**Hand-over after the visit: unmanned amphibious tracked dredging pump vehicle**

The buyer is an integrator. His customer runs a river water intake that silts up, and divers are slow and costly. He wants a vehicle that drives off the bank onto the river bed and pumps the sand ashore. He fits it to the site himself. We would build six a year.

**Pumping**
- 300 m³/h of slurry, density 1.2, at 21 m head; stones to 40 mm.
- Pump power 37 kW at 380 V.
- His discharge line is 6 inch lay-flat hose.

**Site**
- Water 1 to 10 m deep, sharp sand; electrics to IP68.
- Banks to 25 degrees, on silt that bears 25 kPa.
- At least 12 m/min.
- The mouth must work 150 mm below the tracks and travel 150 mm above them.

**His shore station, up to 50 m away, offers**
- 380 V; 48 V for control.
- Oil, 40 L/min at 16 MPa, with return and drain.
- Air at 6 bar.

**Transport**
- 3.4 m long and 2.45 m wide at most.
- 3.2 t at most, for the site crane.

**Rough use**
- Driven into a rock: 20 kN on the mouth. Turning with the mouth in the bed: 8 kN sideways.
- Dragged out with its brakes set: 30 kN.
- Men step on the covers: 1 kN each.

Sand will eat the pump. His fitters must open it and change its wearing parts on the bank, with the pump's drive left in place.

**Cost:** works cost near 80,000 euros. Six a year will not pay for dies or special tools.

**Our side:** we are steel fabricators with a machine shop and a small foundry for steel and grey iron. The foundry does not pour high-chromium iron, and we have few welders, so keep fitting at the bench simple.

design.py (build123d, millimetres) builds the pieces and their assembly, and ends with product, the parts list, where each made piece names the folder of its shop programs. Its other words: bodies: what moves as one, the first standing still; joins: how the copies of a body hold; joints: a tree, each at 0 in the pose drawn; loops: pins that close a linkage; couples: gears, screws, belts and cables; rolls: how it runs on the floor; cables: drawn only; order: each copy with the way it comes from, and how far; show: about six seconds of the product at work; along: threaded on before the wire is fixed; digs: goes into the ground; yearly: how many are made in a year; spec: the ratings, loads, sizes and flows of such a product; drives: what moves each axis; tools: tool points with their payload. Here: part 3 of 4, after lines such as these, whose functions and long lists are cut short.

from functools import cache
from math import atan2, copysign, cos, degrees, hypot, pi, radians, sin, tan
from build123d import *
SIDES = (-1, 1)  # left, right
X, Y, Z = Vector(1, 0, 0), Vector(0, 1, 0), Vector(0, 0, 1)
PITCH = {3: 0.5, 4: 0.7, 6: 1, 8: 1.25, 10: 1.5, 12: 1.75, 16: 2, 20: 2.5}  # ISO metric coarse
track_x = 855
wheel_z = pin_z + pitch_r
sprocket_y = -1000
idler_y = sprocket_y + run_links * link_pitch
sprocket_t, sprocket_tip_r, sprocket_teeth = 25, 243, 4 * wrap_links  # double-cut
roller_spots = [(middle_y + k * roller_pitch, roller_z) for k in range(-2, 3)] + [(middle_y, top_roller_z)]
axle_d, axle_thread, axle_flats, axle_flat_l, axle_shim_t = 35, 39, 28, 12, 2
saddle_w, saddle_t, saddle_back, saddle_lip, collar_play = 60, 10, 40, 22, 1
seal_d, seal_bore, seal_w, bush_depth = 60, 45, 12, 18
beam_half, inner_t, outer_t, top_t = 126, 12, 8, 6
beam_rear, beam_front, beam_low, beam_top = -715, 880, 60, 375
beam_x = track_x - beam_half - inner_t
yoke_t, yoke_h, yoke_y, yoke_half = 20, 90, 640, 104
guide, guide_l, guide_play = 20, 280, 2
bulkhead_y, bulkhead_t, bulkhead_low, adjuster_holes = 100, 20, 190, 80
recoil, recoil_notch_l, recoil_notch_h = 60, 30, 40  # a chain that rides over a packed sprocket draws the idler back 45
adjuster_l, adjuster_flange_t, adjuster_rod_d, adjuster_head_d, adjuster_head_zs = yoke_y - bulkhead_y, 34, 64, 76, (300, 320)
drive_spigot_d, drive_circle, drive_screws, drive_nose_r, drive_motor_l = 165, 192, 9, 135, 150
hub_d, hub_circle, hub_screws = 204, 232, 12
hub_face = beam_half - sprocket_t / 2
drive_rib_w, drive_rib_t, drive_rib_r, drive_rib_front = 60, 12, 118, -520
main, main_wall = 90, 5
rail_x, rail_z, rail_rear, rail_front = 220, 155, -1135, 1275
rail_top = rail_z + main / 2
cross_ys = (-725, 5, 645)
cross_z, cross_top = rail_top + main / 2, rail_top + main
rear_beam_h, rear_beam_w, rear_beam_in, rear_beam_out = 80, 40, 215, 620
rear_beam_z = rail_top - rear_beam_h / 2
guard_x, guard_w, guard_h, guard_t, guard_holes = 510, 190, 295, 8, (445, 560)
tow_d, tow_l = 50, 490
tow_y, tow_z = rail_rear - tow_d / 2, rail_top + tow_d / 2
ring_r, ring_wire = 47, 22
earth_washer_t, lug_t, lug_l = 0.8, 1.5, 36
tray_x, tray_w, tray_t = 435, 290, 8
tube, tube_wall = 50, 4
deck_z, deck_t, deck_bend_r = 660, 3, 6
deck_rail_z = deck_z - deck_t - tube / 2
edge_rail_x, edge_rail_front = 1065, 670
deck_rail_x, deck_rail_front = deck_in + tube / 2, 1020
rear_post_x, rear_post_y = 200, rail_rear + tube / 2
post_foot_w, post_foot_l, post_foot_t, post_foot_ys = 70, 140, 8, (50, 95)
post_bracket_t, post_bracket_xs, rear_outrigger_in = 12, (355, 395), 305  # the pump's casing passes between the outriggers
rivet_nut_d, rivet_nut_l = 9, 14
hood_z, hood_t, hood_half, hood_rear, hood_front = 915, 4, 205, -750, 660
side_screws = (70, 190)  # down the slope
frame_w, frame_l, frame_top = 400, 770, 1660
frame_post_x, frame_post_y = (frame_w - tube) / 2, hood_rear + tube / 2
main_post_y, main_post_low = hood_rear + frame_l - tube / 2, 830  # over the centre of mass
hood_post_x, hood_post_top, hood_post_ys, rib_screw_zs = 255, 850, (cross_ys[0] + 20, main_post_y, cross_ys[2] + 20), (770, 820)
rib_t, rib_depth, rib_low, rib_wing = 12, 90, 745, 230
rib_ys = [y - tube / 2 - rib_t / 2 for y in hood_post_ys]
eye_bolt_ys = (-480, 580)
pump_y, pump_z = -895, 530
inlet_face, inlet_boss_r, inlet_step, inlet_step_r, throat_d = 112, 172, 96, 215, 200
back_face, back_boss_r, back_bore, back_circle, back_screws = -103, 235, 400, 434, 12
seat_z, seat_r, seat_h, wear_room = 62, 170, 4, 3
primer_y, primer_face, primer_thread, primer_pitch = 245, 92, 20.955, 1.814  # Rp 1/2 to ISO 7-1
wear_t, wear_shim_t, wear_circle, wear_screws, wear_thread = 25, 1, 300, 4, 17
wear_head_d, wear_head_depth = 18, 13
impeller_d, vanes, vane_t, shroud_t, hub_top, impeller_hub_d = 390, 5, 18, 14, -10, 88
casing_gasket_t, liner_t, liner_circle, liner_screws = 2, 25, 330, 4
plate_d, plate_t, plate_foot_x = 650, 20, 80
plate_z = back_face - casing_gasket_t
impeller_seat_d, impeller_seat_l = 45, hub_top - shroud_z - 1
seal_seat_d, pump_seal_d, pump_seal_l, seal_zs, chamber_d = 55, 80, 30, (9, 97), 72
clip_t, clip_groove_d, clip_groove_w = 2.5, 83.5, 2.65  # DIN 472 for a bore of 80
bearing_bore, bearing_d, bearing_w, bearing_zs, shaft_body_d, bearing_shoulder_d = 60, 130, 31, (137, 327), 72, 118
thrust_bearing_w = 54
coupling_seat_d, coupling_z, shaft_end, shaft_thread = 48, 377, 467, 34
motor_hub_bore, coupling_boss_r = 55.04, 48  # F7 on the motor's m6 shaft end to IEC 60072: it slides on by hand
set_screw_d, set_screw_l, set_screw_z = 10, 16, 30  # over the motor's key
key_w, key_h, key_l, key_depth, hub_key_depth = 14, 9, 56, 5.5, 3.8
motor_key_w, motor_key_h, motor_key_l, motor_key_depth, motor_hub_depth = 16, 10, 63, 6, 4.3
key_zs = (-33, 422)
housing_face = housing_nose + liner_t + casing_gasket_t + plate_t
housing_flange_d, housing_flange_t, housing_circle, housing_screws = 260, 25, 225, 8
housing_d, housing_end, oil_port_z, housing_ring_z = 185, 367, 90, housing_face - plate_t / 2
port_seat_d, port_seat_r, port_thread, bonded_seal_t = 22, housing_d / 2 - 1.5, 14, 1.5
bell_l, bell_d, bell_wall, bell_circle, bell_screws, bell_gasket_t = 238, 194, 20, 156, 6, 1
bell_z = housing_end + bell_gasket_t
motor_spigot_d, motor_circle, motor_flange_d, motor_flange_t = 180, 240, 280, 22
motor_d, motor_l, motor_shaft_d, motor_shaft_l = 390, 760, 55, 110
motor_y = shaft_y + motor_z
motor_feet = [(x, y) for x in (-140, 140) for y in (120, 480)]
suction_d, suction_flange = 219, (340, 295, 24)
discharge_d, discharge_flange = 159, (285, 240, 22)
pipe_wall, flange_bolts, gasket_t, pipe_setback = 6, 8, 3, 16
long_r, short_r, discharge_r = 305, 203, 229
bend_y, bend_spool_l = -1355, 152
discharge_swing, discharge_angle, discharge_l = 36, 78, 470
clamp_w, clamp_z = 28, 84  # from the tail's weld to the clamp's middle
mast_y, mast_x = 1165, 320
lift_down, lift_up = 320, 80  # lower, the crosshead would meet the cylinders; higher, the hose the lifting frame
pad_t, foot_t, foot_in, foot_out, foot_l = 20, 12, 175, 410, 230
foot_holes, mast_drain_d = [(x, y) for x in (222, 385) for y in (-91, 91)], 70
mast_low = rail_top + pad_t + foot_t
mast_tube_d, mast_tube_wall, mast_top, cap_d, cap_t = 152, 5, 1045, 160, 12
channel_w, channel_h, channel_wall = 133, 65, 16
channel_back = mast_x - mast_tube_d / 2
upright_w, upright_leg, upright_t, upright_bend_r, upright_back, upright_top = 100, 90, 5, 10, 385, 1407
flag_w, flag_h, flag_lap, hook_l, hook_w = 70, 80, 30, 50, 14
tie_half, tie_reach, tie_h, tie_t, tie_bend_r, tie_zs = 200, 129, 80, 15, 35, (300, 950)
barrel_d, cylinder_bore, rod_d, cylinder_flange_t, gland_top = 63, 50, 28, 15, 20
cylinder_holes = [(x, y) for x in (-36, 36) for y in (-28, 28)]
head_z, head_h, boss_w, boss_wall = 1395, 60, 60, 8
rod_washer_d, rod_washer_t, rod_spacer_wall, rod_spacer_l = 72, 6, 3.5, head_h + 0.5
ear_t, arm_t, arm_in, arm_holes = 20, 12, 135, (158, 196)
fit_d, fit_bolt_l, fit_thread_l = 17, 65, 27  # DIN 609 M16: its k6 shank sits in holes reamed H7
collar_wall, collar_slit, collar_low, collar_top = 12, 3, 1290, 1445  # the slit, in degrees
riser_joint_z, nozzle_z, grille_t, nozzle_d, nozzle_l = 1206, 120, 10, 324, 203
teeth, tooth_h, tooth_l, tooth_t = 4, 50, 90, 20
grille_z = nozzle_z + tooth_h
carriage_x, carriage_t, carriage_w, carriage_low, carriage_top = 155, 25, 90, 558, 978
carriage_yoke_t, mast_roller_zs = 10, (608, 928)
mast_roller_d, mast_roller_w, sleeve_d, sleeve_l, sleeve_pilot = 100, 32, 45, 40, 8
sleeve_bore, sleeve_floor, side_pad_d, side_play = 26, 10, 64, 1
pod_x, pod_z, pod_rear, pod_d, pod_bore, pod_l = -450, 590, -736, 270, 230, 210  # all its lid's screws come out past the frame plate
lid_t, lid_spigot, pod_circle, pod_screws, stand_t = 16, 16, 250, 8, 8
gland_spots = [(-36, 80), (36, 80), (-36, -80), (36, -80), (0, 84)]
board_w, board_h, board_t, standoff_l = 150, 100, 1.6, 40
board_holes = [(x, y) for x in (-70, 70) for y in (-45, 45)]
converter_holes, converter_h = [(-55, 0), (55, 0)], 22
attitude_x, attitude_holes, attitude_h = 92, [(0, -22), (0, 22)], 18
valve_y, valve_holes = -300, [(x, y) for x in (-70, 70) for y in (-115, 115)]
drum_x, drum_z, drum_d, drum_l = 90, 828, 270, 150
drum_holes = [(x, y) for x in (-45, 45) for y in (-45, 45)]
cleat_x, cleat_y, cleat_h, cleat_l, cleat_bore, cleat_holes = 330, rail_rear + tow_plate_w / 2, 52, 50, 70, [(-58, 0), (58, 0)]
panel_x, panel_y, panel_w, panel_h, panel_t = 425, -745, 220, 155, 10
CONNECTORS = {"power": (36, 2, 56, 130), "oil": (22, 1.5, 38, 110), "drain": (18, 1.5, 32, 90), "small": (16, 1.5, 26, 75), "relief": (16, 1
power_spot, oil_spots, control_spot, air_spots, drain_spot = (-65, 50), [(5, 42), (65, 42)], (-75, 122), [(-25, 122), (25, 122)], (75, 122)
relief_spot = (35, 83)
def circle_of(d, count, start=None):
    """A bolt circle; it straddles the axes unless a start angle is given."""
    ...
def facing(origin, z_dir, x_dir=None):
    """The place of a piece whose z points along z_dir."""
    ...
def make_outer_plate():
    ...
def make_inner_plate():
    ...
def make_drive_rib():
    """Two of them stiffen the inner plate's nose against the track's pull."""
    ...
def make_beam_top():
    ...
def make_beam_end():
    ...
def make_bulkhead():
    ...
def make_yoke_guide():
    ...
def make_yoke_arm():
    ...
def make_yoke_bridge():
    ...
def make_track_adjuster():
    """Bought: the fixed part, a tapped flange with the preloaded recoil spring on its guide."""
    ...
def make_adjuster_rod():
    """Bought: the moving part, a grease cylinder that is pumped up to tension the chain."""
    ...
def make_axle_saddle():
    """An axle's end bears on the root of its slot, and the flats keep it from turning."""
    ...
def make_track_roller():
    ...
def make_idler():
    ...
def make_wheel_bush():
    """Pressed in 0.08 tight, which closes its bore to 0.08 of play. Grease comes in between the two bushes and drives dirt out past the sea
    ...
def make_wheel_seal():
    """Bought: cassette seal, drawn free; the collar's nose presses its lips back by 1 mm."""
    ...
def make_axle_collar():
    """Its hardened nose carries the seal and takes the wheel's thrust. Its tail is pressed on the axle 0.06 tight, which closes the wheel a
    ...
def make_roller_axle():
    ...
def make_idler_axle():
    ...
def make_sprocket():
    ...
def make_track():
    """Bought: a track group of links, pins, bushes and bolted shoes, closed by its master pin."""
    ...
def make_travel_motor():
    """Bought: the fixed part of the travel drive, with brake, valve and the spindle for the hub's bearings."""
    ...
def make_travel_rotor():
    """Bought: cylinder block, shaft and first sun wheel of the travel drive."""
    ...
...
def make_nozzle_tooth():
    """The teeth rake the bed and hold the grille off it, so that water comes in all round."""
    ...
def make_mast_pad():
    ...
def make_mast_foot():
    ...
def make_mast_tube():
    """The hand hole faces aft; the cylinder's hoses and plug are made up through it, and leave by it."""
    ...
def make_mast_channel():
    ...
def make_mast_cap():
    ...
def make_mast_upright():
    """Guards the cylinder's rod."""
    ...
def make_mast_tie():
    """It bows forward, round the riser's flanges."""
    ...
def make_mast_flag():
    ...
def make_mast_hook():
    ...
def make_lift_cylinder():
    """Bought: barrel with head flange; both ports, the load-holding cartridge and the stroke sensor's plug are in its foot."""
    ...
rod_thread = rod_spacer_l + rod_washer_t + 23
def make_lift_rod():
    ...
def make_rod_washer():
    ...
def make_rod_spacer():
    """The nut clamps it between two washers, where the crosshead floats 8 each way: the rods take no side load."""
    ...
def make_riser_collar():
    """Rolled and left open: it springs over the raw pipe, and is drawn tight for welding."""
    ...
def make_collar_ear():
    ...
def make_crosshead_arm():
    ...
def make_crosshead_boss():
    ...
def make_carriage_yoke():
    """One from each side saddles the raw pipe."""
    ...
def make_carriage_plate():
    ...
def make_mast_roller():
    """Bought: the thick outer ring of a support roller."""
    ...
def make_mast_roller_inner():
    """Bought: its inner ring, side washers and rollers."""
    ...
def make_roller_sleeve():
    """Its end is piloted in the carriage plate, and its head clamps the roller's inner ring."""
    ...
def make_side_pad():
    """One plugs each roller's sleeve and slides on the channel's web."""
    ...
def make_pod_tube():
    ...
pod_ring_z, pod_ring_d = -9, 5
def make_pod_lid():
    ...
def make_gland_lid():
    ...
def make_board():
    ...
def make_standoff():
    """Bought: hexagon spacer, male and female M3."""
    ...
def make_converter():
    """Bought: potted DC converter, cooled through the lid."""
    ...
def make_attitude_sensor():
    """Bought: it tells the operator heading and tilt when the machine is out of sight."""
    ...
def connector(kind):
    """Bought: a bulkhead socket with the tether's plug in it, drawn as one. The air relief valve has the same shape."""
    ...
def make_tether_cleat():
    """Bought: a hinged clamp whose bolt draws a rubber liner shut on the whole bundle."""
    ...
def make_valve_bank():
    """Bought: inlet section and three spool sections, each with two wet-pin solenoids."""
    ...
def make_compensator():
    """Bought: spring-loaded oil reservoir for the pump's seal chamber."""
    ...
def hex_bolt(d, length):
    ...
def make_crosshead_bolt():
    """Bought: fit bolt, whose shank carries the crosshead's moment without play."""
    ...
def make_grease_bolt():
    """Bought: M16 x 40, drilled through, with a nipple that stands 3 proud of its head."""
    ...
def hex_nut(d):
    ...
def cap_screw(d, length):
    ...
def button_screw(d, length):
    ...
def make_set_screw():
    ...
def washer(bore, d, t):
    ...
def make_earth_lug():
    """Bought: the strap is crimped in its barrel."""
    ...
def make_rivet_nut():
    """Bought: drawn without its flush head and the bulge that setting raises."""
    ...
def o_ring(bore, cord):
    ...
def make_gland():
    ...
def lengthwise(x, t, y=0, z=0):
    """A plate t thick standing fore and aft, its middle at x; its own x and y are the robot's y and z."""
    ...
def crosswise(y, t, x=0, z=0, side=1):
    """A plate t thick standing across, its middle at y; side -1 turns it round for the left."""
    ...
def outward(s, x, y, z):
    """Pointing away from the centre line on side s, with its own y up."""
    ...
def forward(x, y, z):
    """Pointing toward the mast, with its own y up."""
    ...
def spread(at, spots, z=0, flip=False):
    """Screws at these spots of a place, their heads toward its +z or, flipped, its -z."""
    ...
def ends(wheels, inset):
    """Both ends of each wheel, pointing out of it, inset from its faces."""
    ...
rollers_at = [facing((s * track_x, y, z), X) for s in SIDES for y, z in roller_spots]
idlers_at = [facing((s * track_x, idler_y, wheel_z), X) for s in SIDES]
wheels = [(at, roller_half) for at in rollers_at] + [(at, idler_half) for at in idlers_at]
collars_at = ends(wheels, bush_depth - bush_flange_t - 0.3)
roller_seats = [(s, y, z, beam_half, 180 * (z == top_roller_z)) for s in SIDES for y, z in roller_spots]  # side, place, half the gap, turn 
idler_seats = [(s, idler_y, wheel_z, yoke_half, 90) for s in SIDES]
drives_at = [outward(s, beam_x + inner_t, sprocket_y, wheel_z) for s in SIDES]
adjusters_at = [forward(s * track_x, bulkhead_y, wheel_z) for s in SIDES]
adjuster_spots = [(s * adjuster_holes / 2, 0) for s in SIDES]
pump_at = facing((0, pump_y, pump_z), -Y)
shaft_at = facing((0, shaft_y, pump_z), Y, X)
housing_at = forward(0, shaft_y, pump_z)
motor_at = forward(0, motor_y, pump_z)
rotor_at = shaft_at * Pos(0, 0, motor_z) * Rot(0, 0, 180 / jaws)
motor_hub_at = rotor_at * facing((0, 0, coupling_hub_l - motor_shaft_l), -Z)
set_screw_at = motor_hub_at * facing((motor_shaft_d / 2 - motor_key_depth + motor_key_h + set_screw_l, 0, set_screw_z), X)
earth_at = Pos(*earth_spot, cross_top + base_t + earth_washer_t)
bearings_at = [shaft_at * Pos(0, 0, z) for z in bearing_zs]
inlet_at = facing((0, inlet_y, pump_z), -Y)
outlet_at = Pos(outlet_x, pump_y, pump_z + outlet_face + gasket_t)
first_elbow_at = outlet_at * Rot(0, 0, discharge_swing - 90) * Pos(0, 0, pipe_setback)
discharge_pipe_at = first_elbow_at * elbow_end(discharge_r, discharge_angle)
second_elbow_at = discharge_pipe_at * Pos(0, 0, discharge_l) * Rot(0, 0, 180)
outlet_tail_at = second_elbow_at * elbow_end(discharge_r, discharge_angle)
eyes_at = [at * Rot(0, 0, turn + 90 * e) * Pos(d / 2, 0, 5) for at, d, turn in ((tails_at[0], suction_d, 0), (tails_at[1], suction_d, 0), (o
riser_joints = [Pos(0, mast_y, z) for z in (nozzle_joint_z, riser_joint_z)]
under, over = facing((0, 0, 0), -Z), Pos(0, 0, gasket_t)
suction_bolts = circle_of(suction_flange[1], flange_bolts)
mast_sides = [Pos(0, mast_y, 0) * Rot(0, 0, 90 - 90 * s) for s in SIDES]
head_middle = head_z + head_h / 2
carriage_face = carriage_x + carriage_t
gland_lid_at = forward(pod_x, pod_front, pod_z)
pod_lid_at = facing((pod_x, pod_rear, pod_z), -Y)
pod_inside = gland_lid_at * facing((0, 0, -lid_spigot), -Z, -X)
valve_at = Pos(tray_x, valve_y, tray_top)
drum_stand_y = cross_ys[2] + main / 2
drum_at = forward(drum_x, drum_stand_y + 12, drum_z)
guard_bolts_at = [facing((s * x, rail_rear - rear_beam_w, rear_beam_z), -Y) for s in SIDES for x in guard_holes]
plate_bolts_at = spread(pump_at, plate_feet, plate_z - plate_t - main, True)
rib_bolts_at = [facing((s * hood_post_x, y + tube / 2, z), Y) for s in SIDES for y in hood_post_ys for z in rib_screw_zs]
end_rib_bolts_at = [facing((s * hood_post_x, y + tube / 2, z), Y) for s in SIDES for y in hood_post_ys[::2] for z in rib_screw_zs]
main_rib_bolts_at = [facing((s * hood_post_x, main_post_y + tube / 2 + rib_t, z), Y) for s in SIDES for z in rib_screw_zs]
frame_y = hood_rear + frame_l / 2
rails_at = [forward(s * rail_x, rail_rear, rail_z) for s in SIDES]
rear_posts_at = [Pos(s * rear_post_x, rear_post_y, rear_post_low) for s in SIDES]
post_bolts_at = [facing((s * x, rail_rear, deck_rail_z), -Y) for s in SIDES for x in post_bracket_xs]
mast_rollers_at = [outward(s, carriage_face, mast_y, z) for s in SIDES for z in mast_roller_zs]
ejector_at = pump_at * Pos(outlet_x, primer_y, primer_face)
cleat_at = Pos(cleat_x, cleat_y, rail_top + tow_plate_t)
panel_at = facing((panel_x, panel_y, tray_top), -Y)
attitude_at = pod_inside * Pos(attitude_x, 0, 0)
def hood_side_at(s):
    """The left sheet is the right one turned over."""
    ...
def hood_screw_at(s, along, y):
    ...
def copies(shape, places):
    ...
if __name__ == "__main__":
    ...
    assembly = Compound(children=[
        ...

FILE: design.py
        *copies(make_skid_plate(), [at * rail_nose for at in rails_at]),  # Skid plate
        facing((-beam_x, cross_ys[0], cross_z), X, -Z) * make_pump_beam(),  # Pump beam-1
        *copies(make_cross_beam(), [facing((-beam_x, y, cross_z), X) for y in cross_ys[1:]]),  # Cross beam
        *copies(make_inner_plate(), [lengthwise(s * (beam_x + inner_t / 2), inner_t) for s in SIDES]),  # Inner plate
        *copies(make_drive_rib(), [facing((s * beam_x, 0, wheel_z + e * drive_rib_r + s * drive_rib_t / 2), -Z * s, -X * s) for s in SIDES for e in SIDES]),  # Drive rib
        *copies(make_outer_plate(), [lengthwise(s * (track_x + beam_half + outer_t / 2), outer_t) for s in SIDES]),  # Outer plate
        *copies(make_beam_top(), [Pos(s * track_x, 0, beam_top - top_t) for s in SIDES]),  # Beam top
        *copies(make_beam_end(), [crosswise(beam_rear + top_t / 2, top_t, s * track_x) for s in SIDES]),  # Beam end
        *copies(make_bulkhead(), [crosswise(bulkhead_y - bulkhead_t / 2, bulkhead_t, s * track_x) for s in SIDES]),  # Bulkhead
        *copies(make_yoke_guide(), [forward(s * (track_x + e * (beam_half - guide / 2)), beam_front - guide_l, wheel_z + dz) for s in SIDES for e in SIDES for dz in (-(yoke_h + guide) / 2, (yoke_h + guide) / 2 + guide_play)]),  # Yoke guide
        *copies(make_axle_saddle(), [lengthwise(s * (track_x + e * (half - saddle_t / 2)), saddle_t, y, z) * Rot(0, 0, turn) for s, y, z, half, turn in roller_seats + idler_seats for e in SIDES]),  # Axle saddle
        *copies(make_rear_beam(), [facing((s * rear_beam_in, rail_rear - rear_beam_w / 2, rear_beam_z), X * s, Z) for s in SIDES]),  # Rear beam
        Pos(0, 0, rail_top) * make_tow_plate(),  # Tow plate-1
        facing((-tow_l / 2, tow_y, tow_z), X) * make_tow_bar(),  # Tow bar-1
        facing((0, tow_y - ring_r + ring_wire / 2 + tow_d / 2, tow_z), X) * make_tow_ring(),  # Tow ring-1
        *copies(make_rear_post(), [at * Rot(0, 0, 180) for at in rear_posts_at]),  # Rear post
        *copies(make_post_foot(), [at * Pos(0, 0, -post_foot_t) for at in rear_posts_at]),  # Post foot
        *copies(make_post_bracket(), [crosswise(deck_rail_rear + post_bracket_t / 2, post_bracket_t, 0, deck_rail_z, s) for s in SIDES]),  # Post bracket
        *copies(hex_bolt(12, 30), [at * Pos(0, y, 0) for at in rear_posts_at for y in post_foot_ys]),  # Post foot bolt with thread lock
        *copies(hex_bolt(12, 65), post_bolts_at),  # Post head bolt
        *copies(make_deck_post(), [Pos(s * deck_rail_x, y, cross_top) for s in SIDES for y in cross_ys]),  # Deck post
        *copies(make_hood_post(), [Pos(s * hood_post_x, y, cross_top) for s in SIDES for y in hood_post_ys]),  # Hood post
        *copies(make_rear_outrigger(), [outward(s, rear_outrigger_in, rear_post_y, deck_rail_z) for s in SIDES]),  # Rear outrigger
        *copies(make_deck_rail(), [forward(s * deck_rail_x, deck_rail_rear, deck_rail_z) for s in SIDES]),  # Deck rail
        *copies(make_outrigger(), [outward(s, outrigger_in, y, deck_rail_z) for s in SIDES for y in cross_ys]),  # Outrigger
        *copies(make_edge_rail(), [forward(s * edge_rail_x, rail_rear, deck_rail_z) for s in SIDES]),  # Edge rail
        Pos(0, 0, cross_top) * make_motor_base(),  # Motor base-1
        *copies(make_tray(), [Pos(s * tray_x, 0, cross_top) for s in SIDES]),  # Tray
        panel_at * Pos(0, 0, -panel_t) * make_connector_plate(),  # Connector plate-1
        gland_lid_at * Pos(0, 0, lid_t) * make_pod_stand(),  # Pod stand-1
        forward(drum_x, drum_stand_y, drum_z) * make_drum_stand(),  # Compensator stand-1
        *copies(make_mast_pad(), [at * Pos(0, 0, rail_top) for at in mast_sides]),  # Mast pad
        *copies(make_guard_sleeve(), [at * Pos(0, 0, -rear_beam_w) for at in guard_bolts_at]),  # Guard sleeve
        *copies(make_post_sleeve(), [at * Pos(0, 0, -tube) for at in rib_bolts_at + post_bolts_at]),  # Post sleeve
        *copies(make_beam_sleeve(), [at * Pos(0, 0, -main) for at in plate_bolts_at]),  # Beam sleeve
        *copies(make_drive_guard(), [crosswise(rail_rear + guard_t / 2, guard_t, 0, rear_beam_z, s) for s in SIDES]),  # Drive guard
        *copies(hex_bolt(12, 65), guard_bolts_at),  # Guard bolt
        *copies(hex_nut(12), [at * facing((0, 0, -rear_beam_w - guard_t), -Z) for at in guard_bolts_at]),  # Guard nut
        *copies(make_rivet_nut(), [Pos(s * x, y, deck_z - deck_t - rivet_nut_l) for s in SIDES for x, y in deck_holes]),  # Rivet nut
        # Running gear
        *copies(make_track_roller(), rollers_at),  # Track roller
        *copies(make_idler(), idlers_at),  # Idler
        *copies(make_roller_axle(), [outward(s, track_x + axle_shim_t / 2, y, z) for s, y, z, _, _ in roller_seats]),  # Roller axle
        *copies(make_idler_axle(), [outward(s, track_x + axle_shim_t / 2, y, z) * Rot(0, 0, turn) for s, y, z, _, turn in idler_seats]),  # Idler axle
        *copies(washer(17, 24, axle_shim_t), [outward(s, track_x - half, y, z) for s, y, z, half, _ in roller_seats + idler_seats]),  # Axle shim
        *copies(make_wheel_bush(), ends(wheels, bush_depth)),  # Wheel bush
        *copies(make_wheel_seal(), ends(wheels, seal_w)),  # Wheel seal
        *copies(make_axle_collar(), collars_at),  # Axle collar
        *copies(hex_bolt(16, 40), [facing((s * beam_x, y, z), -X * s) for s, y, z, _, _ in roller_seats]),  # Roller bolt with thread lock
        *copies(make_grease_bolt(), [outward(s, track_x + half + t, y, z) for seats, t in ((roller_seats, outer_t), (idler_seats, yoke_t)) for s, y, z, half, _ in seats]),  # Grease bolt with thread lock
        *copies(make_yoke_arm(), [lengthwise(s * (track_x + e * (yoke_half + yoke_t / 2)), yoke_t, idler_y, wheel_z) for s in SIDES for e in SIDES]),  # Yoke arm
        *copies(make_yoke_bridge(), [forward(s * track_x, yoke_y, wheel_z) for s in SIDES]),  # Yoke bridge
        *copies(hex_bolt(16, 40), [facing((s * (track_x - half - yoke_t), y, z), -X * s) for s, y, z, half, _ in idler_seats]),  # Idler bolt with thread lock
        *copies(make_track_adjuster(), adjusters_at),  # Track adjuster
        *copies(make_adjuster_rod(), adjusters_at),  # Adjuster rod
        *copies(hex_bolt(12, 40), [p for at in adjusters_at for p in spread(at, adjuster_spots, yoke_y + yoke_t - bulkhead_y) + spread(at, adjuster_spots, -bulkhead_t, True)]),  # Adjuster bolt
        *copies(make_travel_motor(), drives_at),  # Travel motor
        *copies(make_travel_rotor(), drives_at),  # Travel rotor
        *copies(make_travel_hub(), drives_at),  # Travel hub
        *copies(hex_bolt(12, 30), [p for at in drives_at for p in spread(at, circle_of(drive_circle, drive_screws, 90), -inner_t, True)]),  # Drive bolt with thread lock
        *copies(make_sprocket(), [at * Pos(0, 0, hub_face) for at in drives_at]),  # Sprocket
        *copies(hex_bolt(12, 40), [p for at in drives_at for p in spread(at, circle_of(hub_circle, hub_screws), hub_face + sprocket_t)]),  # Sprocket bolt with thread lock
        *copies(make_track(), [facing((s * track_x, 0, 0), X) for s in SIDES]),  # Track
        # Pump set
        pump_at * make_pump_casing(),  # Pump casing-1
        ejector_at * make_ejector(),  # Priming ejector-1
        pump_at * facing((0, 0, seat_z), -Z) * make_wear_shim(),  # Wear shim-1
        pump_at * facing((0, 0, seat_z - wear_shim_t), -Z) * make_wear_plate(),  # Wear plate-1
        *copies(cap_screw(10, 50), spread(pump_at, wear_spots, inlet_face - wear_head_depth)),  # Wear plate screw with thread lock
        pump_at * make_impeller(),  # Impeller-1
        pump_at * Pos(0, 0, hub_top) * make_impeller_cap(),  # Impeller cap-1
        pump_at * Pos(0, 0, hub_top + 12) * hex_bolt(16, 40),  # Impeller bolt with thread lock-1
        pump_at * Pos(0, 0, back_face) * make_back_liner(),  # Back liner-1
        pump_at * Pos(0, 0, plate_z) * make_casing_gasket(),  # Casing gasket-1
        pump_at * Pos(0, 0, plate_z - plate_t) * make_frame_plate(),  # Frame plate-1
        *copies(hex_bolt(12, 40), spread(pump_at, circle_of(back_circle, back_screws), plate_z - plate_t, True)),  # Casing bolt
        *copies(washer(12.7, 19, bonded_seal_t), spread(pump_at, circle_of(liner_circle, liner_screws), plate_z - plate_t, True)),  # Liner bolt seal
        *copies(hex_bolt(12, 40), spread(pump_at, circle_of(liner_circle, liner_screws), plate_z - plate_t - bonded_seal_t, True)),  # Liner bolt
        *copies(hex_bolt(16, 110), plate_bolts_at),  # Frame plate bolt
        housing_at * make_bearing_housing(),  # Bearing housing-1
        housing_at * Pos(0, 0, housing_ring_z) * o_ring(144, 3.5),  # Housing O-ring-1
        *copies(hex_bolt(12, 40), spread(housing_at, circle_of(housing_circle, housing_screws), housing_face + housing_flange_t)),  # Housing bolt
        *copies(washer(10.7, 17, bonded_seal_t), [housing_at * at for at in oil_ports]),  # Oil port seal
        housing_at * oil_ports[0] * Pos(0, 0, bonded_seal_t) * make_drain_plug(),  # Oil drain plug-1
        housing_at * oil_ports[1] * Pos(0, 0, bonded_seal_t) * make_oil_fitting(),  # Oil fitting-1
        shaft_at * make_pump_shaft(),  # Pump shaft-1
        bearings_at[0] * make_bearing_inner(thrust_bearing_w),  # Impeller bearing inner ring-1
        bearings_at[0] * make_bearing_outer(thrust_bearing_w),  # Impeller bearing outer ring-1
        bearings_at[1] * make_bearing_inner(bearing_w),  # Pump bearing inner ring-1
        bearings_at[1] * make_bearing_outer(bearing_w),  # Pump bearing outer ring-1
        *copies(make_pump_seal(), [shaft_at * Pos(0, 0, z) for z in seal_zs]),  # Mechanical seal
        shaft_at * Pos(0, 0, seal_zs[0] + pump_seal_l) * make_seal_sleeve(),  # Seal sleeve-1
        shaft_at * Pos(0, 0, seal_zs[0] - clip_t) * make_seal_clip(),  # Seal circlip-1
        *copies(parallel_key(key_w, key_h, key_l), [shaft_at * facing((d / 2 - key_depth, 0, z), X, Z) for z, d in zip(key_zs, (impeller_seat_d, coupling_seat_d))]),  # Key
        rotor_at * facing((motor_shaft_d / 2 - motor_key_depth, 0, motor_key_z), X, Z) * parallel_key(motor_key_w, motor_key_h, motor_key_l),  # Motor key-1
        housing_at * Pos(0, 0, housing_end) * make_bell_gasket(),  # Bell gasket-1
        housing_at * Pos(0, 0, bell_z) * make_bell_housing(),  # Bell housing-1
        *copies(cap_screw(10, 40), spread(housing_at, circle_of(bell_circle, bell_screws), bell_z + bell_wall)),  # Bell screw
        motor_at * Pos(0, 0, -bell_gasket_t) * make_motor_gasket(),  # Motor gasket-1
        shaft_at * Pos(0, 0, coupling_z) * coupling_hub(coupling_seat_d, key_w, hub_key_depth),  # Coupling-1
        shaft_at * Pos(0, 0, shaft_end) * make_coupling_spider(),  # Coupling spider-1
        motor_hub_at * make_motor_hub(),  # Motor coupling hub-1
        set_screw_at * make_set_screw(),  # Hub set screw with thread lock-1
        motor_at * make_pump_motor(),  # Pump motor-1
        rotor_at * make_motor_rotor(),  # Pump motor rotor-1
        *copies(hex_bolt(16, 40), spread(motor_at, circle_of(motor_circle, 4), -bell_gasket_t - motor_flange_t, True)),  # Motor flange bolt
        *copies(washer(17, 30, 3), spread(Pos(0, 0, cross_top), motor_feet, 0, True)),  # Motor foot washer
        *copies(hex_bolt(16, 40), spread(Pos(0, 0, cross_top), motor_feet, -3, True)),  # Motor foot bolt
        earth_at * Pos(0, 0, -earth_washer_t) * washer(8.4, 15, earth_washer_t),  # Earth lock washer-1
        earth_at * make_earth_lug(),  # Earth lug-1
        earth_at * Pos(0, 0, lug_t) * cap_screw(8, 16),  # Earth screw-1
        # Suction bend, discharge pipe and hose
        *copies(make_suction_flange(), [inlet_at, riser_joints[0] * under, riser_joints[1] * over]),  # Suction flange
        *copies(make_riser_flange(), [riser_joints[0] * over, riser_joints[1] * under]),  # Riser flange
        *copies(make_suction_gasket(), [inlet_at * Pos(0, 0, -gasket_t), *riser_joints]),  # Suction gasket
        *copies(hex_bolt(20, 50), spread(inlet_at, suction_bolts, suction_flange[2])),  # Inlet bolt
        inlet_at * Pos(0, 0, pipe_setback) * make_inlet_pipe(),  # Inlet pipe-1
        facing((0, bend_y + short_r, pump_z), -Y, Z) * make_short_elbow(),  # Lower elbow-1
        *copies(make_bend_spool(), [Pos(0, bend_y, pump_z + short_r + k * bend_spool_l) for k in range(2)]),  # Bend spool
        long_elbow_at * make_long_elbow(),  # Upper elbow-1
        *copies(make_suction_tail(), tails_at),  # Suction tail
        outlet_at * Pos(0, 0, -gasket_t) * make_discharge_gasket(),  # Discharge gasket-1
        outlet_at * make_discharge_flange(),  # Discharge flange-1
        *copies(hex_bolt(20, 50), spread(outlet_at, circle_of(discharge_flange[1], flange_bolts), discharge_flange[2])),  # Outlet bolt
        *copies(make_discharge_elbow(), [first_elbow_at, second_elbow_at]),  # Discharge elbow
        discharge_pipe_at * make_discharge_pipe(),  # Discharge pipe-1

        outlet_tail_at * make_discharge_tail(),  # Discharge tail-1
        *copies(make_hose_eye(), eyes_at),  # Hose eye
        Pos(0, 0, 0) * make_spiral_hose(),  # Spiral hose-1
        *copies(make_hose_clamp(), [at * Pos(0, 0, clamp_z - clamp_w / 2) * Rot(0, 0, 60) for at in tails_at]),  # Hose clamp
        # Mast
        *copies(make_mast_foot(), [at * Pos(0, 0, rail_top + pad_t) for at in mast_sides]),  # Mast foot
        *copies(hex_bolt(16, 30), [p for at in mast_sides for p in spread(at, foot_holes, mast_low)]),  # Mast bolt with thread lock
        *copies(make_mast_tube(), [Pos(s * mast_x, mast_y, mast_low) for s in SIDES]),  # Mast tube
        *copies(make_mast_channel(), [at * Pos(channel_back, 0, mast_low) * Rot(0, 0, 90) for at in mast_sides]),  # Mast channel
        *copies(make_mast_cap(), [at * Pos(mast_x, 0, mast_top - cap_t) for at in mast_sides]),  # Mast cap
        *copies(make_mast_upright(), [at * Pos(upright_back, 0, mast_top) * Rot(0, 0, 90) for at in mast_sides]),  # Mast upright
        *copies(make_mast_tie(), [Pos(0, mast_y + channel_w / 2 + tie_reach, z) * Rot(0, 0, 180) for z in tie_zs]),  # Mast tie
        lengthwise(-upright_back - upright_t / 2, upright_t, mast_y, upright_top + (flag_h - flag_lap) / 2) * make_mast_flag(),  # Mast flag-1
        crosswise(mast_y - (upright_w + upright_t) / 2, upright_t, upright_back - 10, upright_top + flag_h) * make_mast_hook(),  # Mast hook-1
        *copies(make_lift_cylinder(), [at * Pos(mast_x, 0, mast_top) for at in mast_sides]),  # Lift cylinder
        *copies(cap_screw(10, 25), [p for at in mast_sides for p in spread(at * Pos(mast_x, 0, mast_top), cylinder_holes, cylinder_flange_t)]),  # Cylinder screw
        # Lift
        *copies(make_lift_rod(), [at * Pos(mast_x, 0, head_z) for at in mast_sides]),  # Lift rod
        *copies(make_rod_washer(), [at * Pos(mast_x, 0, head_z + z) for z in (-rod_washer_t, rod_spacer_l) for at in mast_sides]),  # Rod washer
        *copies(make_rod_spacer(), [at * Pos(mast_x, 0, head_z) for at in mast_sides]),  # Rod spacer
        *copies(hex_nut(20), [at * Pos(mast_x, 0, head_z + rod_spacer_l + rod_washer_t) for at in mast_sides]),  # Rod nut
        *copies(make_crosshead_boss(), [at * Pos(mast_x, 0, head_z) for at in mast_sides]),  # Crosshead boss
        *copies(make_crosshead_arm(), [at * crosswise(e * (ear_t + arm_t) / 2, arm_t, 0, head_middle) for at in mast_sides for e in SIDES]),  # Crosshead arm
        *copies(make_collar_ear(), [at * crosswise(0, ear_t, 0, head_middle) for at in mast_sides]),  # Collar ear
        *copies(make_crosshead_bolt(), [facing((s * x, mast_y + ear_t / 2 + arm_t, head_middle), Y) for s in SIDES for x in arm_holes]),  # Crosshead bolt
        *copies(hex_nut(16), [facing((s * x, mast_y - ear_t / 2 - arm_t, head_middle), -Y) for s in SIDES for x in arm_holes]),  # Crosshead nut
        Pos(0, mast_y, collar_low) * Rot(0, 0, 90 + collar_slit / 2) * make_riser_collar(),  # Riser collar-1
        Pos(0, mast_y, top_spool_low) * make_top_spool(),  # Top spool-1
        top_elbow_at * make_top_elbow(),  # Top elbow-1
        Pos(0, mast_y, riser_low) * make_riser_pipe(),  # Riser pipe-1
        *copies(hex_bolt(20, 75), [p for at in riser_joints for p in spread(at, suction_bolts, gasket_t + suction_flange[2])]),  # Riser bolt
        *copies(hex_nut(20), [p for at in riser_joints for p in spread(at, suction_bolts, -suction_flange[2], True)]),  # Riser nut
        Pos(0, mast_y, grille_z + grille_t) * make_nozzle(),  # Nozzle-1
        Pos(0, mast_y, grille_z) * make_grille(),  # Grille-1
        *copies(make_nozzle_tooth(), [Pos(0, mast_y, grille_z) * Rot(0, 0, 360 * k / teeth) * crosswise(0, tooth_t) for k in range(teeth)]),  # Nozzle tooth
        *copies(make_carriage_yoke(), [at * Pos(0, 0, z) for at in mast_sides for z in (carriage_low + 10, carriage_top - 10 - carriage_yoke_t)]),  # Carriage yoke
        *copies(make_carriage_plate(), [outward(s, carriage_x, mast_y, 0) for s in SIDES]),  # Carriage plate
        *copies(make_mast_roller(), mast_rollers_at),  # Mast roller
        *copies(make_mast_roller_inner(), mast_rollers_at),  # Mast roller inner ring
        *copies(make_roller_sleeve(), mast_rollers_at),  # Roller sleeve
        *copies(make_side_pad(), [at * Pos(0, 0, sleeve_l) for at in mast_rollers_at]),  # Side pad
        *copies(cap_screw(16, 40), [at * Pos(0, 0, sleeve_floor) for at in mast_rollers_at]),  # Carriage bolt with thread lock
        # Control pod, valves, compensator
        forward(pod_x, pod_rear, pod_z) * make_pod_tube(),  # Pod tube-1
        pod_lid_at * make_pod_lid(),  # Pod lid-1
        gland_lid_at * make_gland_lid(),  # Gland lid-1
        *copies(o_ring(221, pod_ring_d), [at * Pos(0, 0, pod_ring_z) for at in (gland_lid_at, pod_lid_at)]),  # Pod O-ring
        *copies(cap_screw(8, 30), spread(pod_lid_at, circle_of(pod_circle, pod_screws), lid_t)),  # Pod lid screw
        *copies(cap_screw(8, 40), spread(gland_lid_at, circle_of(pod_circle, pod_screws), lid_t + stand_t)),  # Pod stand screw
        *copies(make_gland(), spread(gland_lid_at, gland_spots, lid_t)),  # Gland
        pod_inside * make_converter(),  # Converter-1
        *copies(cap_screw(4, 10), spread(pod_inside, converter_holes, 4)),  # Converter screw
        attitude_at * make_attitude_sensor(),  # Attitude sensor-1
        *copies(cap_screw(4, 10), spread(attitude_at, attitude_holes, 4)),  # Sensor screw
        *copies(make_standoff(), spread(pod_inside, board_holes)),  # Standoff
        pod_inside * Pos(0, 0, standoff_l) * make_board(),  # Valve driver board-1
        *copies(button_screw(3, 6), spread(pod_inside, board_holes, standoff_l + board_t)),  # Board screw
        valve_at * make_valve_bank(),  # Valve bank-1
        *copies(cap_screw(8, 20), spread(valve_at, valve_holes, 12)),  # Valve screw
        drum_at * make_compensator(),  # Compensator-1
        *copies(cap_screw(10, 25), spread(drum_at, drum_holes, -12, True)),  # Compensator screw
        # The tether's anchor and connectors
        cleat_at * make_tether_cleat(),  # Tether cleat-1
        *copies(cap_screw(10, 25), spread(cleat_at, cleat_holes, 8)),  # Cleat screw with thread lock
        panel_at * Pos(*power_spot) * connector("power"),  # Power connector-1
        panel_at * Pos(*control_spot) * connector("small"),  # Control connector-1
        *copies(connector("oil"), spread(panel_at, oil_spots)),  # Oil coupler
        panel_at * Pos(*drain_spot) * connector("drain"),  # Drain coupler-1
        panel_at * Pos(*air_spots[0]) * connector("small"),  # Air coupler-1
        panel_at * Pos(*air_spots[1]) * connector("small"),  # Ejector coupler-1
        panel_at * Pos(*relief_spot) * connector("relief"),  # Air relief valve-1
        # Lifting frame and covers
        Pos(0, 0, hood_z - hood_t) * make_hood_top(),  # Hood top-1
        *copies(make_hood_rib(), [crosswise(y, rib_t) for y in rib_ys]),  # Hood rib
        crosswise(main_post_y + (tube + rib_t) / 2, rib_t) * make_rib_plate(),  # Rib plate-1
        *copies(hex_bolt(12, 65), end_rib_bolts_at),  # Rib bolt
        *copies(hex_bolt(12, 80), main_rib_bolts_at),  # Main rib bolt
        *copies(make_frame_post(), [Pos(s * frame_post_x, frame_post_y, hood_z) * Rot(0, 0, -90 * s) for s in SIDES]),  # Lifting frame post
        *copies(make_frame_main_post(), [Pos(s * frame_post_x, main_post_y, main_post_low) for s in SIDES]),  # Lifting frame main post
        *copies(make_frame_side_rail(), [facing((s * (frame_w - tube) / 2, frame_y, frame_top - tube / 2), Y, X * s) for s in SIDES]),  # Lifting frame side rail
        *copies(make_frame_end_rail(), [facing((0, frame_y + e * (frame_l - tube) / 2, frame_top - tube / 2), X, Y * e) for e in SIDES]),  # Lifting frame end rail
        *copies(make_eye_bolt(), [Pos(0, y, hood_z) for y in eye_bolt_ys]),  # Eye bolt
        *copies(hex_nut(10), [facing((0, y, hood_z - hood_t), -Z) for y in eye_bolt_ys]),  # Eye bolt nut
        Pos(0, 0, 0) * make_left_deck(),  # Left deck-1
        Pos(0, 0, 0) * make_right_deck(),  # Right deck-1
        *copies(button_screw(6, 16), [Pos(s * x, y, deck_z) for s in SIDES for x, y in deck_holes]),  # Deck screw with thread lock
        *copies(make_hood_side(), [hood_side_at(s) for s in SIDES]),  # Hood side
        *copies(button_screw(6, 12), [hood_screw_at(s, along, y) for s in SIDES for along in side_screws for y in rib_ys]),  # Hood screw with thread lock
    ])


# ---------------------------------------------------------------- Product

S355, C45, ALLOY, WEAR = "structural steel S355", "steel C45", "alloy steel 42CrMo4", "wear steel 450 HB"
BLACK, RED = "#1c1c1f paint", "#f2452e paint"


def folder(name):
    return name.lower().replace(" ", "_")


def made(names, material, finish, **more):
    return {name: {"folder": folder(name), "material": material, "finish": finish, **more} for name in names.split(", ")}


def bought(name, what, finish=BLACK, material="steel", **more):
    return {name: {"bought": what, "finish": finish, "material": material, **more}}


def standard(what, names, finish="black zinc flake"):
    return {name: {"bought": what, "finish": finish} for name in names.split(", ")}


def thread(d, start, way, depth, male=False, pitch=None):
    return {"male": male, "d": d, "pitch": pitch or PITCH[d], "from": list(Vector(start)), "to": list(Vector(start) + way * depth)}


def tapped(d, spots, z, way, depth):
    return [thread(d, (x, y, z), way, depth) for x, y in spots]


def bulkhead(name, kind, what, grams):
    d, pitch, _, _ = CONNECTORS[kind]
    return bought(name, what, "stainless steel", "stainless steel", grams=grams, threads=[thread(d, (0, 0, 0), -Z, panel_t, True, pitch)])


def named(piece, *numbers):
    """Copies of a piece: each number, or each number of a range."""
    return [f"{piece}-{k}" for n in numbers for k in (n if isinstance(n, range) else [n])]


def every(piece, count, first=1):
    return named(piece, range(first, first + count))


TRAVEL = "hydraulic travel drive: 23.5 cc axial piston motor, planetary reducer 53.7:1, parking brake 70 N m, counterbalance valve"
MOTOR = "submersible motor 37 kW 380 V, 6 poles, 980 rpm, 360 N m, IP68, with thermal cut-out, case and seals for 2 bar of air inside"
CYLINDER = "hydraulic cylinder 50/28 x 400, 5 MPa, head flange, load-holding valve, linear position encoder"
BEARING = "deep groove ball bearing 6312-2RS, sealed and greased, 60 x 130 x 31"
THRUST_BEARING = "double-row angular contact ball bearing 3312-2RS, sealed and greased, 60 x 130 x 54"
MAST_ROLLER = "support roller bearing PWTR 45100-2RS, sealed and greased, corrosion-protected, 45 x 100 x 32"
ADJUSTER = f"track adjuster: grease cylinder with recoil unit, 35 kN preload, {recoil} stroke"
COUPLING = "jaw coupling size 55, 685 N m"
ELBOW = "butt-weld elbow"

pieces = {
    **made("Frame rail, Pump beam, Cross beam, Inner plate, Drive rib, Outer plate, Beam top, Beam end, Bulkhead, Yoke guide, Rear beam, Tow bar, Rear post, Deck post, Hood post, "
           "Guard sleeve, Post sleeve, Beam sleeve, Rear outrigger, Deck rail, Outrigger, Edge rail, Motor base, Tray, Pod stand, Compensator stand, Mast pad, Drive guard, Yoke arm, Yoke bridge, Frame plate, "
           "Inlet pipe, Bend spool, Suction tail, Discharge pipe, Discharge tail, Hose eye, Mast foot, Mast tube, Mast channel, Mast cap, Mast upright, Mast tie, Mast flag, "
           "Mast hook, Crosshead boss, Crosshead arm, Collar ear, Riser collar, Top spool, Riser pipe, Grille, Carriage yoke, Carriage plate, "
           "Skid plate, Axle saddle, Tow plate, Post foot, Post bracket, Connector plate, Nozzle tooth, Rod spacer, Rod washer", S355, BLACK),
    **made("Hood top, Lifting frame post, Lifting frame main post, Lifting frame side rail, Lifting frame end rail, Left deck, Right deck, Hood side", S355, RED),
    **made("Hood rib, Rib plate", S355, BLACK),
    **made("Track roller, Axle collar", C45, BLACK),
    **made("Roller axle", "hardened shaft steel", "steel"),
    **made("Idler axle", ALLOY, "steel"),
    **made("Idler", ALLOY, BLACK),
    **made("Sprocket, Wear plate, Back liner", WEAR, BLACK),
    **made("Wheel bush", "phosphor bronze", "bronze"),
    **made("Pump casing, Impeller", ALLOY, "#26262b paint"),
    **made("Bearing housing, Bell housing", "cast iron", BLACK),
    **made("Pump shaft", "stainless steel 420", "stainless steel"),
    **made("Impeller cap, Roller sleeve, Wear shim, Seal sleeve", "stainless steel 304", "stainless steel"),
    **made("Side pad", "acetal (POM)", "black plastic"),
    **made("Casing gasket, Bell gasket, Motor gasket, Suction gasket, Discharge gasket", "rubber NBR", "black rubber"),
    **made("Pod tube, Pod lid, Gland lid", "aluminium 6061-T6", "#2b2b2e anodised aluminium"),
    **made("Valve driver board", "FR4", "green"),
    **bought("Track", "steel track group: sealed chain, pitch 101.6, 52 links, with bolted triple-grouser shoes 400", grams=245000),
    **bought("Travel motor", TRAVEL, grams=20000, threads=tapped(12, circle_of(drive_circle, drive_screws, 90), 0, Z, 22)),
    **bought("Travel rotor", TRAVEL, "steel", grams=3000),
    **bought("Travel hub", TRAVEL, grams=22000, threads=tapped(12, circle_of(hub_circle, hub_screws), hub_face, -Z, 20)),
    **bought("Track adjuster", ADJUSTER, grams=21000, threads=tapped(12, adjuster_spots, 0, Z, 31)),
    **bought("Adjuster rod", ADJUSTER, grams=6000, threads=tapped(12, adjuster_spots, adjuster_l, -Z, 31)),
    **bought("Axle shim", "shim washer DIN 988 17 x 24 x 2, from a set of 0.5 to 3.5", "steel"),
    **bought("Grease bolt with thread lock", "greaseable hexagon bolt M16 x 40, 10.9, with flush nipple DIN 3405", "black zinc flake", threads=[thread(16, (0, 0, 0), -Z, 40, True)]),
    **bought("Wheel seal", "cassette seal 45 x 60 x 12, NBR", "black rubber", "rubber NBR", grams=45),
    **bought("Tow ring", "forged round ring 22 x 72, 4 t", "zinc steel"),
    **bought("Pump motor", MOTOR, grams=215000, threads=tapped(16, circle_of(motor_circle, 4), 0, Z, 24) + [thread(16, (x, -motor_foot, y - motor_y), Y, 30) for x, y in motor_feet]),
    **bought("Pump motor rotor", MOTOR, "steel", grams=105000),
    **bought("Pump bearing inner ring", BEARING, "steel", grams=950),
    **bought("Pump bearing outer ring", BEARING, "steel", grams=750),
    **bought("Impeller bearing inner ring", THRUST_BEARING, "steel", grams=1850),
    **bought("Impeller bearing outer ring", THRUST_BEARING, "steel", grams=1400),
    **bought("Mast roller", MAST_ROLLER, "zinc steel", grams=750),
    **bought("Mast roller inner ring", MAST_ROLLER, "zinc steel", grams=600),
    **bought("Mechanical seal", "cartridge mechanical seal 55 x 80 x 30, silicon carbide faces, FKM", "stainless steel", "stainless steel", grams=450),
    **bought("Seal circlip", "circlip DIN 472 80 x 2.5", "stainless steel", "stainless steel", flexible=True),
    **bought("Liner bolt seal", "bonded sealing washer M12, 12.7 x 19 x 1.5", "stainless steel", "stainless steel"),
    **bought("Key", "parallel key DIN 6885 A 14 x 9 x 56", "steel"),
    **bought("Motor key", "parallel key DIN 6885 A 16 x 10 x 63", "steel"),
    **bought("Earth lug", "ring cable lug 16 mm2, M8, tinned", "tin", "copper"),
    **bought("Earth lock washer", "serrated lock washer DIN 6798 A 8.4", "stainless steel", "stainless steel"),
    **bought("Rivet nut", "flush-head rivet nut M6, 9 x 14", "zinc steel", threads=[thread(6, (0, 0, 8), -Z, 8)]),
    **bought("Coupling", f"{COUPLING}: long hub, bore 48 with keyway", "steel", grams=4200),
    **bought("Motor coupling hub", f"{COUPLING}: long hub, bore 55 F7 with keyway, tapped M10 over it", "steel", grams=3900,
             threads=[thread(set_screw_d, (coupling_boss_r, 0, set_screw_z), -X, coupling_boss_r - motor_hub_bore / 2 - motor_hub_depth)]),
    **bought("Coupling spider", f"{COUPLING}: spider, 98 Shore A", "red plastic", "TPU", grams=110),
    **bought("Oil fitting", "hose nipple M10 for 10 mm tube", "stainless steel", "stainless steel", threads=[thread(10, (0, 0, 0), -Z, 10, True)]),
    **bought("Oil drain plug", "hexagon screw plug M10 with collar", "stainless steel", "stainless steel", threads=[thread(10, (0, 0, 0), -Z, 10, True)]),
    **bought("Oil port seal", "bonded sealing washer M10, 10.7 x 17 x 1.5", "stainless steel", "stainless steel"),
    **bought("Priming ejector", "air-driven priming ejector R 1/2 with non-return ball, 6 bar, draws 150 L/min", "stainless steel", "stainless steel", grams=450,
             threads=[thread(primer_thread, (0, 0, 0), -Z, 15, True, primer_pitch)]),
    **bought("Tether cleat", "hinged cable cleat with rubber liner, for bundles of 65 to 75", material="stainless steel", grams=900),
    **bulkhead("Power connector", "power", "submersible bulkhead connector with keyed plug, 3 poles, earth and 2 pilots, 600 V 150 A, IP68", 1200),
    **bulkhead("Control connector", "small", "submersible bulkhead connector with keyed plug, 6 poles, 10 A, IP68", 150),
    **bulkhead("Oil coupler", "oil", "flat-face bulkhead quick coupler ISO 16028 size 12 with its nipple, 25 MPa", 600),
    **bulkhead("Drain coupler", "drain", "flat-face bulkhead quick coupler ISO 16028 size 10 with its nipple", 380),
    **bulkhead("Air coupler", "small", "self-sealing bulkhead quick coupler, key A, with 2 mm throttle and its nipple for 10 mm air tube, 10 bar", 150),
    **bulkhead("Ejector coupler", "small", "self-sealing bulkhead quick coupler, key B, with its nipple for 10 mm air tube, 10 bar", 150),
    **bulkhead("Air relief valve", "relief", "bulkhead air relief valve, opens at 1.8 bar, passes 500 L/min at 2.0 bar, for use under water", 120),
    **bought("Attitude sensor", "heading and tilt sensor, MEMS gyro and inclinometer, 24 V 0.5 W, RS-485", "aluminium", "aluminium", grams=60),
    **bought("Suction flange", "plate flange EN 1092-1 type 01, DN200 PN10"),
    **bought("Riser flange", "reducing plate flange DN200 PN10 for 180 pipe"),
    **bought("Discharge flange", "plate flange DN150 PN10 for 159 pipe"),
    **bought("Lower elbow", f"{ELBOW} DN200 x 6, short radius, 90 deg"),
    **bought("Upper elbow", f"{ELBOW} DN200 x 6, long radius, 90 deg"),
    **bought("Top elbow", f"{ELBOW} DN200 x 6, short radius, 90 deg"),
    **bought("Discharge elbow", f"{ELBOW} DN150 x 6, long radius, {discharge_angle} deg"),
    **bought("Nozzle", "butt-weld concentric reducer DN300 x DN200 x 6"),
    **bought("Spiral hose", "spiral suction hose 8 inch, fabric-reinforced, 2 m", "#5a9a48 rubber", "rubber", grams=16000),
    **bought("Hose clamp", "heavy bolt hose clamp 214 to 226", "zinc steel"),
    **bought("Lift cylinder", CYLINDER, grams=6200),
    **bought("Lift rod", CYLINDER, "chrome", grams=3300, threads=[thread(20, (0, 0, rod_thread), -Z, 35, True)]),
    **bought("Converter", "DC converter 48 V to 24 V 120 W, potted, with input fuse", "aluminium", "aluminium", grams=280),
    **bought("Standoff", "hexagon standoff M3 x 40, male and female", "brass", "brass", threads=[thread(3, (0, 0, 0), -Z, 6, True), thread(3, (0, 0, standoff_l), -Z, 8)]),
    **bought("Valve bank", "proportional hydraulic valve bank, 3 sections, 40 L/min, 25 MPa, lift section relieved at 5 MPa, six 24 V 20 W solenoids, pressure sensor, IP68", grams=18000),
    **bought("Compensator", "oil pressure compensator 4 L, 0.5 bar", RED, "aluminium", grams=8000, threads=tapped(10, drum_holes, 0, Z, 18)),
    **bought("Crosshead bolt", f"hexagon fit bolt DIN 609 M16 x {fit_bolt_l}, 8.8", "black zinc flake", threads=[thread(16, (0, 0, fit_thread_l - fit_bolt_l), -Z, fit_thread_l, True)]),
    **bought("Eye bolt", "eye bolt DIN 580 M10", RED, threads=[thread(10, (0, 0, 0), -Z, 17, True)]),
    **standard("ISO4017 M12x30", "Drive bolt with thread lock, Post foot bolt with thread lock"),
    **standard("ISO4017 M12x40", "Adjuster bolt, Sprocket bolt with thread lock, Casing bolt, Liner bolt, Housing bolt"),
    **standard("ISO4017 M12x65", "Guard bolt, Rib bolt, Post head bolt"),
    **standard("ISO4017 M12x80", "Main rib bolt"),
    **standard("ISO4017 M16x30", "Mast bolt with thread lock"),
    **standard("ISO4017 M16x40", "Roller bolt with thread lock, Idler bolt with thread lock, Motor flange bolt, Motor foot bolt"),
    **standard("ISO4017 M16x40", "Impeller bolt with thread lock", "stainless steel"),
    **standard("ISO4762 M16x40", "Carriage bolt with thread lock"),
    **standard("ISO4017 M16x110", "Frame plate bolt"),
    **standard("ISO4017 M20x50", "Inlet bolt, Outlet bolt"),
    **standard("ISO4017 M20x75", "Riser bolt"),
    **standard("ISO4026 M10x16", "Hub set screw with thread lock"),
    **standard("ISO4032 M10", "Eye bolt nut"),
    **standard("ISO4032 M12", "Guard nut"),
    **standard("ISO7089 M16", "Motor foot washer"),
    **standard("ISO4032 M16", "Crosshead nut"),
    **standard("ISO4032 M20", "Riser nut, Rod nut"),
    **standard("ISO4762 M10x50", "Wear plate screw with thread lock", "stainless steel"),
    **standard("ISO4762 M4x10", "Converter screw, Sensor screw", "stainless steel"),
    **standard("ISO4762 M8x16", "Earth screw", "stainless steel"),
    **standard("ISO4762 M8x20", "Valve screw", "stainless steel"),
    **standard("ISO4762 M8x30", "Pod lid screw", "stainless steel"),
    **standard("ISO4762 M8x40", "Pod stand screw", "stainless steel"),
    **standard("ISO4762 M10x25", "Cylinder screw, Compensator screw, Cleat screw with thread lock", "stainless steel"),
    **standard("ISO4762 M10x40", "Bell screw", "stainless steel"),
    **standard("ISO7380 M3x6", "Board screw", "stainless steel"),
    **standard("ISO7380 M6x12", "Hood screw with thread lock", RED),
    **standard("ISO7380 M6x16", "Deck screw with thread lock", RED),
    **standard("ORING 144x3.5", "Housing O-ring", "black rubber"),
    **standard("ORING 221x5", "Pod O-ring", "black rubber"),
    **standard("GLAND M16", "Gland", "stainless steel"),
}

HANDS = ("left", "right")
rollers = len(roller_spots)


def wheel_parts(wheel, k):
    """A roller or idler with the bushes and seals that are pressed into it; k counts all wheels from 0."""
    return [wheel, *every("Wheel bush", 2, 2 * k + 1), *every("Wheel seal", 2, 2 * k + 1)]


def saddles(wheel_numbers, outer):
    """The inner or the outer saddles of these wheels, which count from 0."""
    return [f"Axle saddle-{2 * k + 1 + outer}" for k in wheel_numbers]


def yoke_parts(i):
    """All that recoils with the left (1) or right (2) idler."""
    n = 2 * rollers + i
    return [*(f"{part}-{i}" for part in ("Yoke bridge", "Adjuster rod", "Idler axle", "Idler bolt with thread lock")), f"Axle shim-{n}", f"Grease bolt with thread lock-{n}",
            *every("Yoke arm", 2, 2 * i - 1), *every("Adjuster bolt", 2, 4 * i - 3), *(c for part in ("Axle saddle", "Axle collar") for c in every(part, 2, 2 * n - 1))]


wheel_names = every("Track roller", 2 * rollers) + every("Idler", 2)
axle_names = every("Roller axle", 2 * rollers) + every("Idler axle", 2)
wheel_joints = [f"{hand} roller {k + 1}" for hand in HANDS for k in range(rollers)] + [f"{hand} idler" for hand in HANDS]

bodies = {
    "frame": ["Frame rail-1"],
    **{f"{hand} sprocket": [f"Sprocket-{i}", f"Travel hub-{i}", *every("Sprocket bolt with thread lock", hub_screws, hub_screws * (i - 1) + 1)] for i, hand in enumerate(HANDS, 1)},
    **{f"{hand} travel rotor": [f"Travel rotor-{i}"] for i, hand in enumerate(HANDS, 1)},
    **{joint: wheel_parts(wheel, k) for k, (joint, wheel) in enumerate(zip(wheel_joints, wheel_names))},
    **{f"{hand} yoke": yoke_parts(i) for i, hand in enumerate(HANDS, 1)},
    "pump rotor": ["Pump shaft-1", "Impeller-1", "Impeller cap-1", "Impeller bolt with thread lock-1", "Coupling-1", "Coupling spider-1", "Motor coupling hub-1", "Pump motor rotor-1",
                   *every("Key", 2), "Motor key-1", "Hub set screw with thread lock-1", "Impeller bearing inner ring-1", "Pump bearing inner ring-1"],
    "suction pipe": ["Riser pipe-1", "Riser collar-1", "Top spool-1", "Top elbow-1", "Suction tail-1", "Nozzle-1", "Grille-1", *named("Suction flange", 2, 3), *named("Suction gasket", 2, 3),
                     *(c for p in ("Riser flange", "Hose eye", "Lift rod", "Rod nut", "Crosshead boss", "Collar ear", "Carriage plate", "Rod spacer") for c in every(p, 2)),
                     *(c for p in ("Crosshead arm", "Crosshead bolt", "Crosshead nut", "Rod washer", "Carriage yoke", "Roller sleeve", "Mast roller inner ring", "Side pad", "Carriage bolt with thread lock") for c in every(p, 4)),
                     *every("Nozzle tooth", teeth), *every("Riser bolt", 16), *every("Riser nut", 16)],
    "hose": ["Spiral hose-1", *every("Hose clamp", 2)],
    **{f"mast roller {k}": [f"Mast roller-{k}"] for k in range(1, 5)},
}


def hinge(name, at, axis, on="frame"):
    return {"name": name, "type": "hinge", "on": on, "moves": name, "at": list(at), "axis": list(axis)}


cuffs = [Plane(at).offset(clamp_z).origin for at in tails_at]
loops = [{"between": ["hose", "suction pipe"], "type": "slot", "at": list(cuffs[0]), "axis": list(X), "along": list((cuffs[1] - cuffs[0]).normalized())}]

joints = [
    *(hinge(f"{hand} {part}", (s * track_x, sprocket_y, wheel_z), -X) for part in ("sprocket", "travel rotor") for s, hand in zip(SIDES, HANDS)),
    {"name": "lift", "type": "slide", "on": "frame", "moves": "suction pipe", "at": [0, mast_y, head_z], "axis": [0, 0, 1], "range": [-lift_down, lift_up]},
    hinge("pump rotor", (0, pump_y, pump_z), -Y),
    {**hinge("hose", cuffs[1], X), "flexes": "Spiral hose-1"},
    *({"name": f"{hand} recoil", "type": "slide", "on": "frame", "moves": f"{hand} yoke", "at": list((at * Pos(0, 0, adjuster_head_zs[1])).position), "axis": list(-Y), "range": [0, recoil],
       "holds_by": [f"Track adjuster-{i}", f"Adjuster rod-{i}"]} for i, (hand, at) in enumerate(zip(HANDS, adjusters_at), 1)),
    *(hinge(name, at.position, -X) for name, at in zip(wheel_joints, rollers_at)),
    *(hinge(f"{hand} idler", at.position, -X, f"{hand} yoke") for hand, at in zip(HANDS, idlers_at)),
    *(hinge(f"mast roller {2 * i + k + 1}", (s * carriage_face, mast_y, z), X, "suction pipe") for i, s in enumerate(SIDES) for k, z in enumerate(mast_roller_zs)),
]

couples = [
    *({"follows": f"{hand} travel rotor", "drive": f"{hand} sprocket", "ratio": -53.7, "between": [f"Travel rotor-{i}", f"Travel hub-{i}"], "unit": True} for i, hand in enumerate(HANDS, 1)),
    *({"follows": joint, "drive": f"{hand} sprocket", "between": [wheel, f"Sprocket-{i}"], "belt": f"Track-{i}"}
      for i, hand in enumerate(HANDS, 1) for joint, wheel in zip(wheel_joints, wheel_names) if joint.startswith(hand)),
]


def joined(how, first, *others):
    return [[first, other, how] for other in others]


def chain(how, *names):
    return [[a, b, how] for a, b in zip(names, names[1:])]


# Welds are MAG fillets, and butt welds on the pipes; those round the sleeves are dressed flush.
crosses = ["Pump beam-1", "Cross beam-1", "Cross beam-2"]
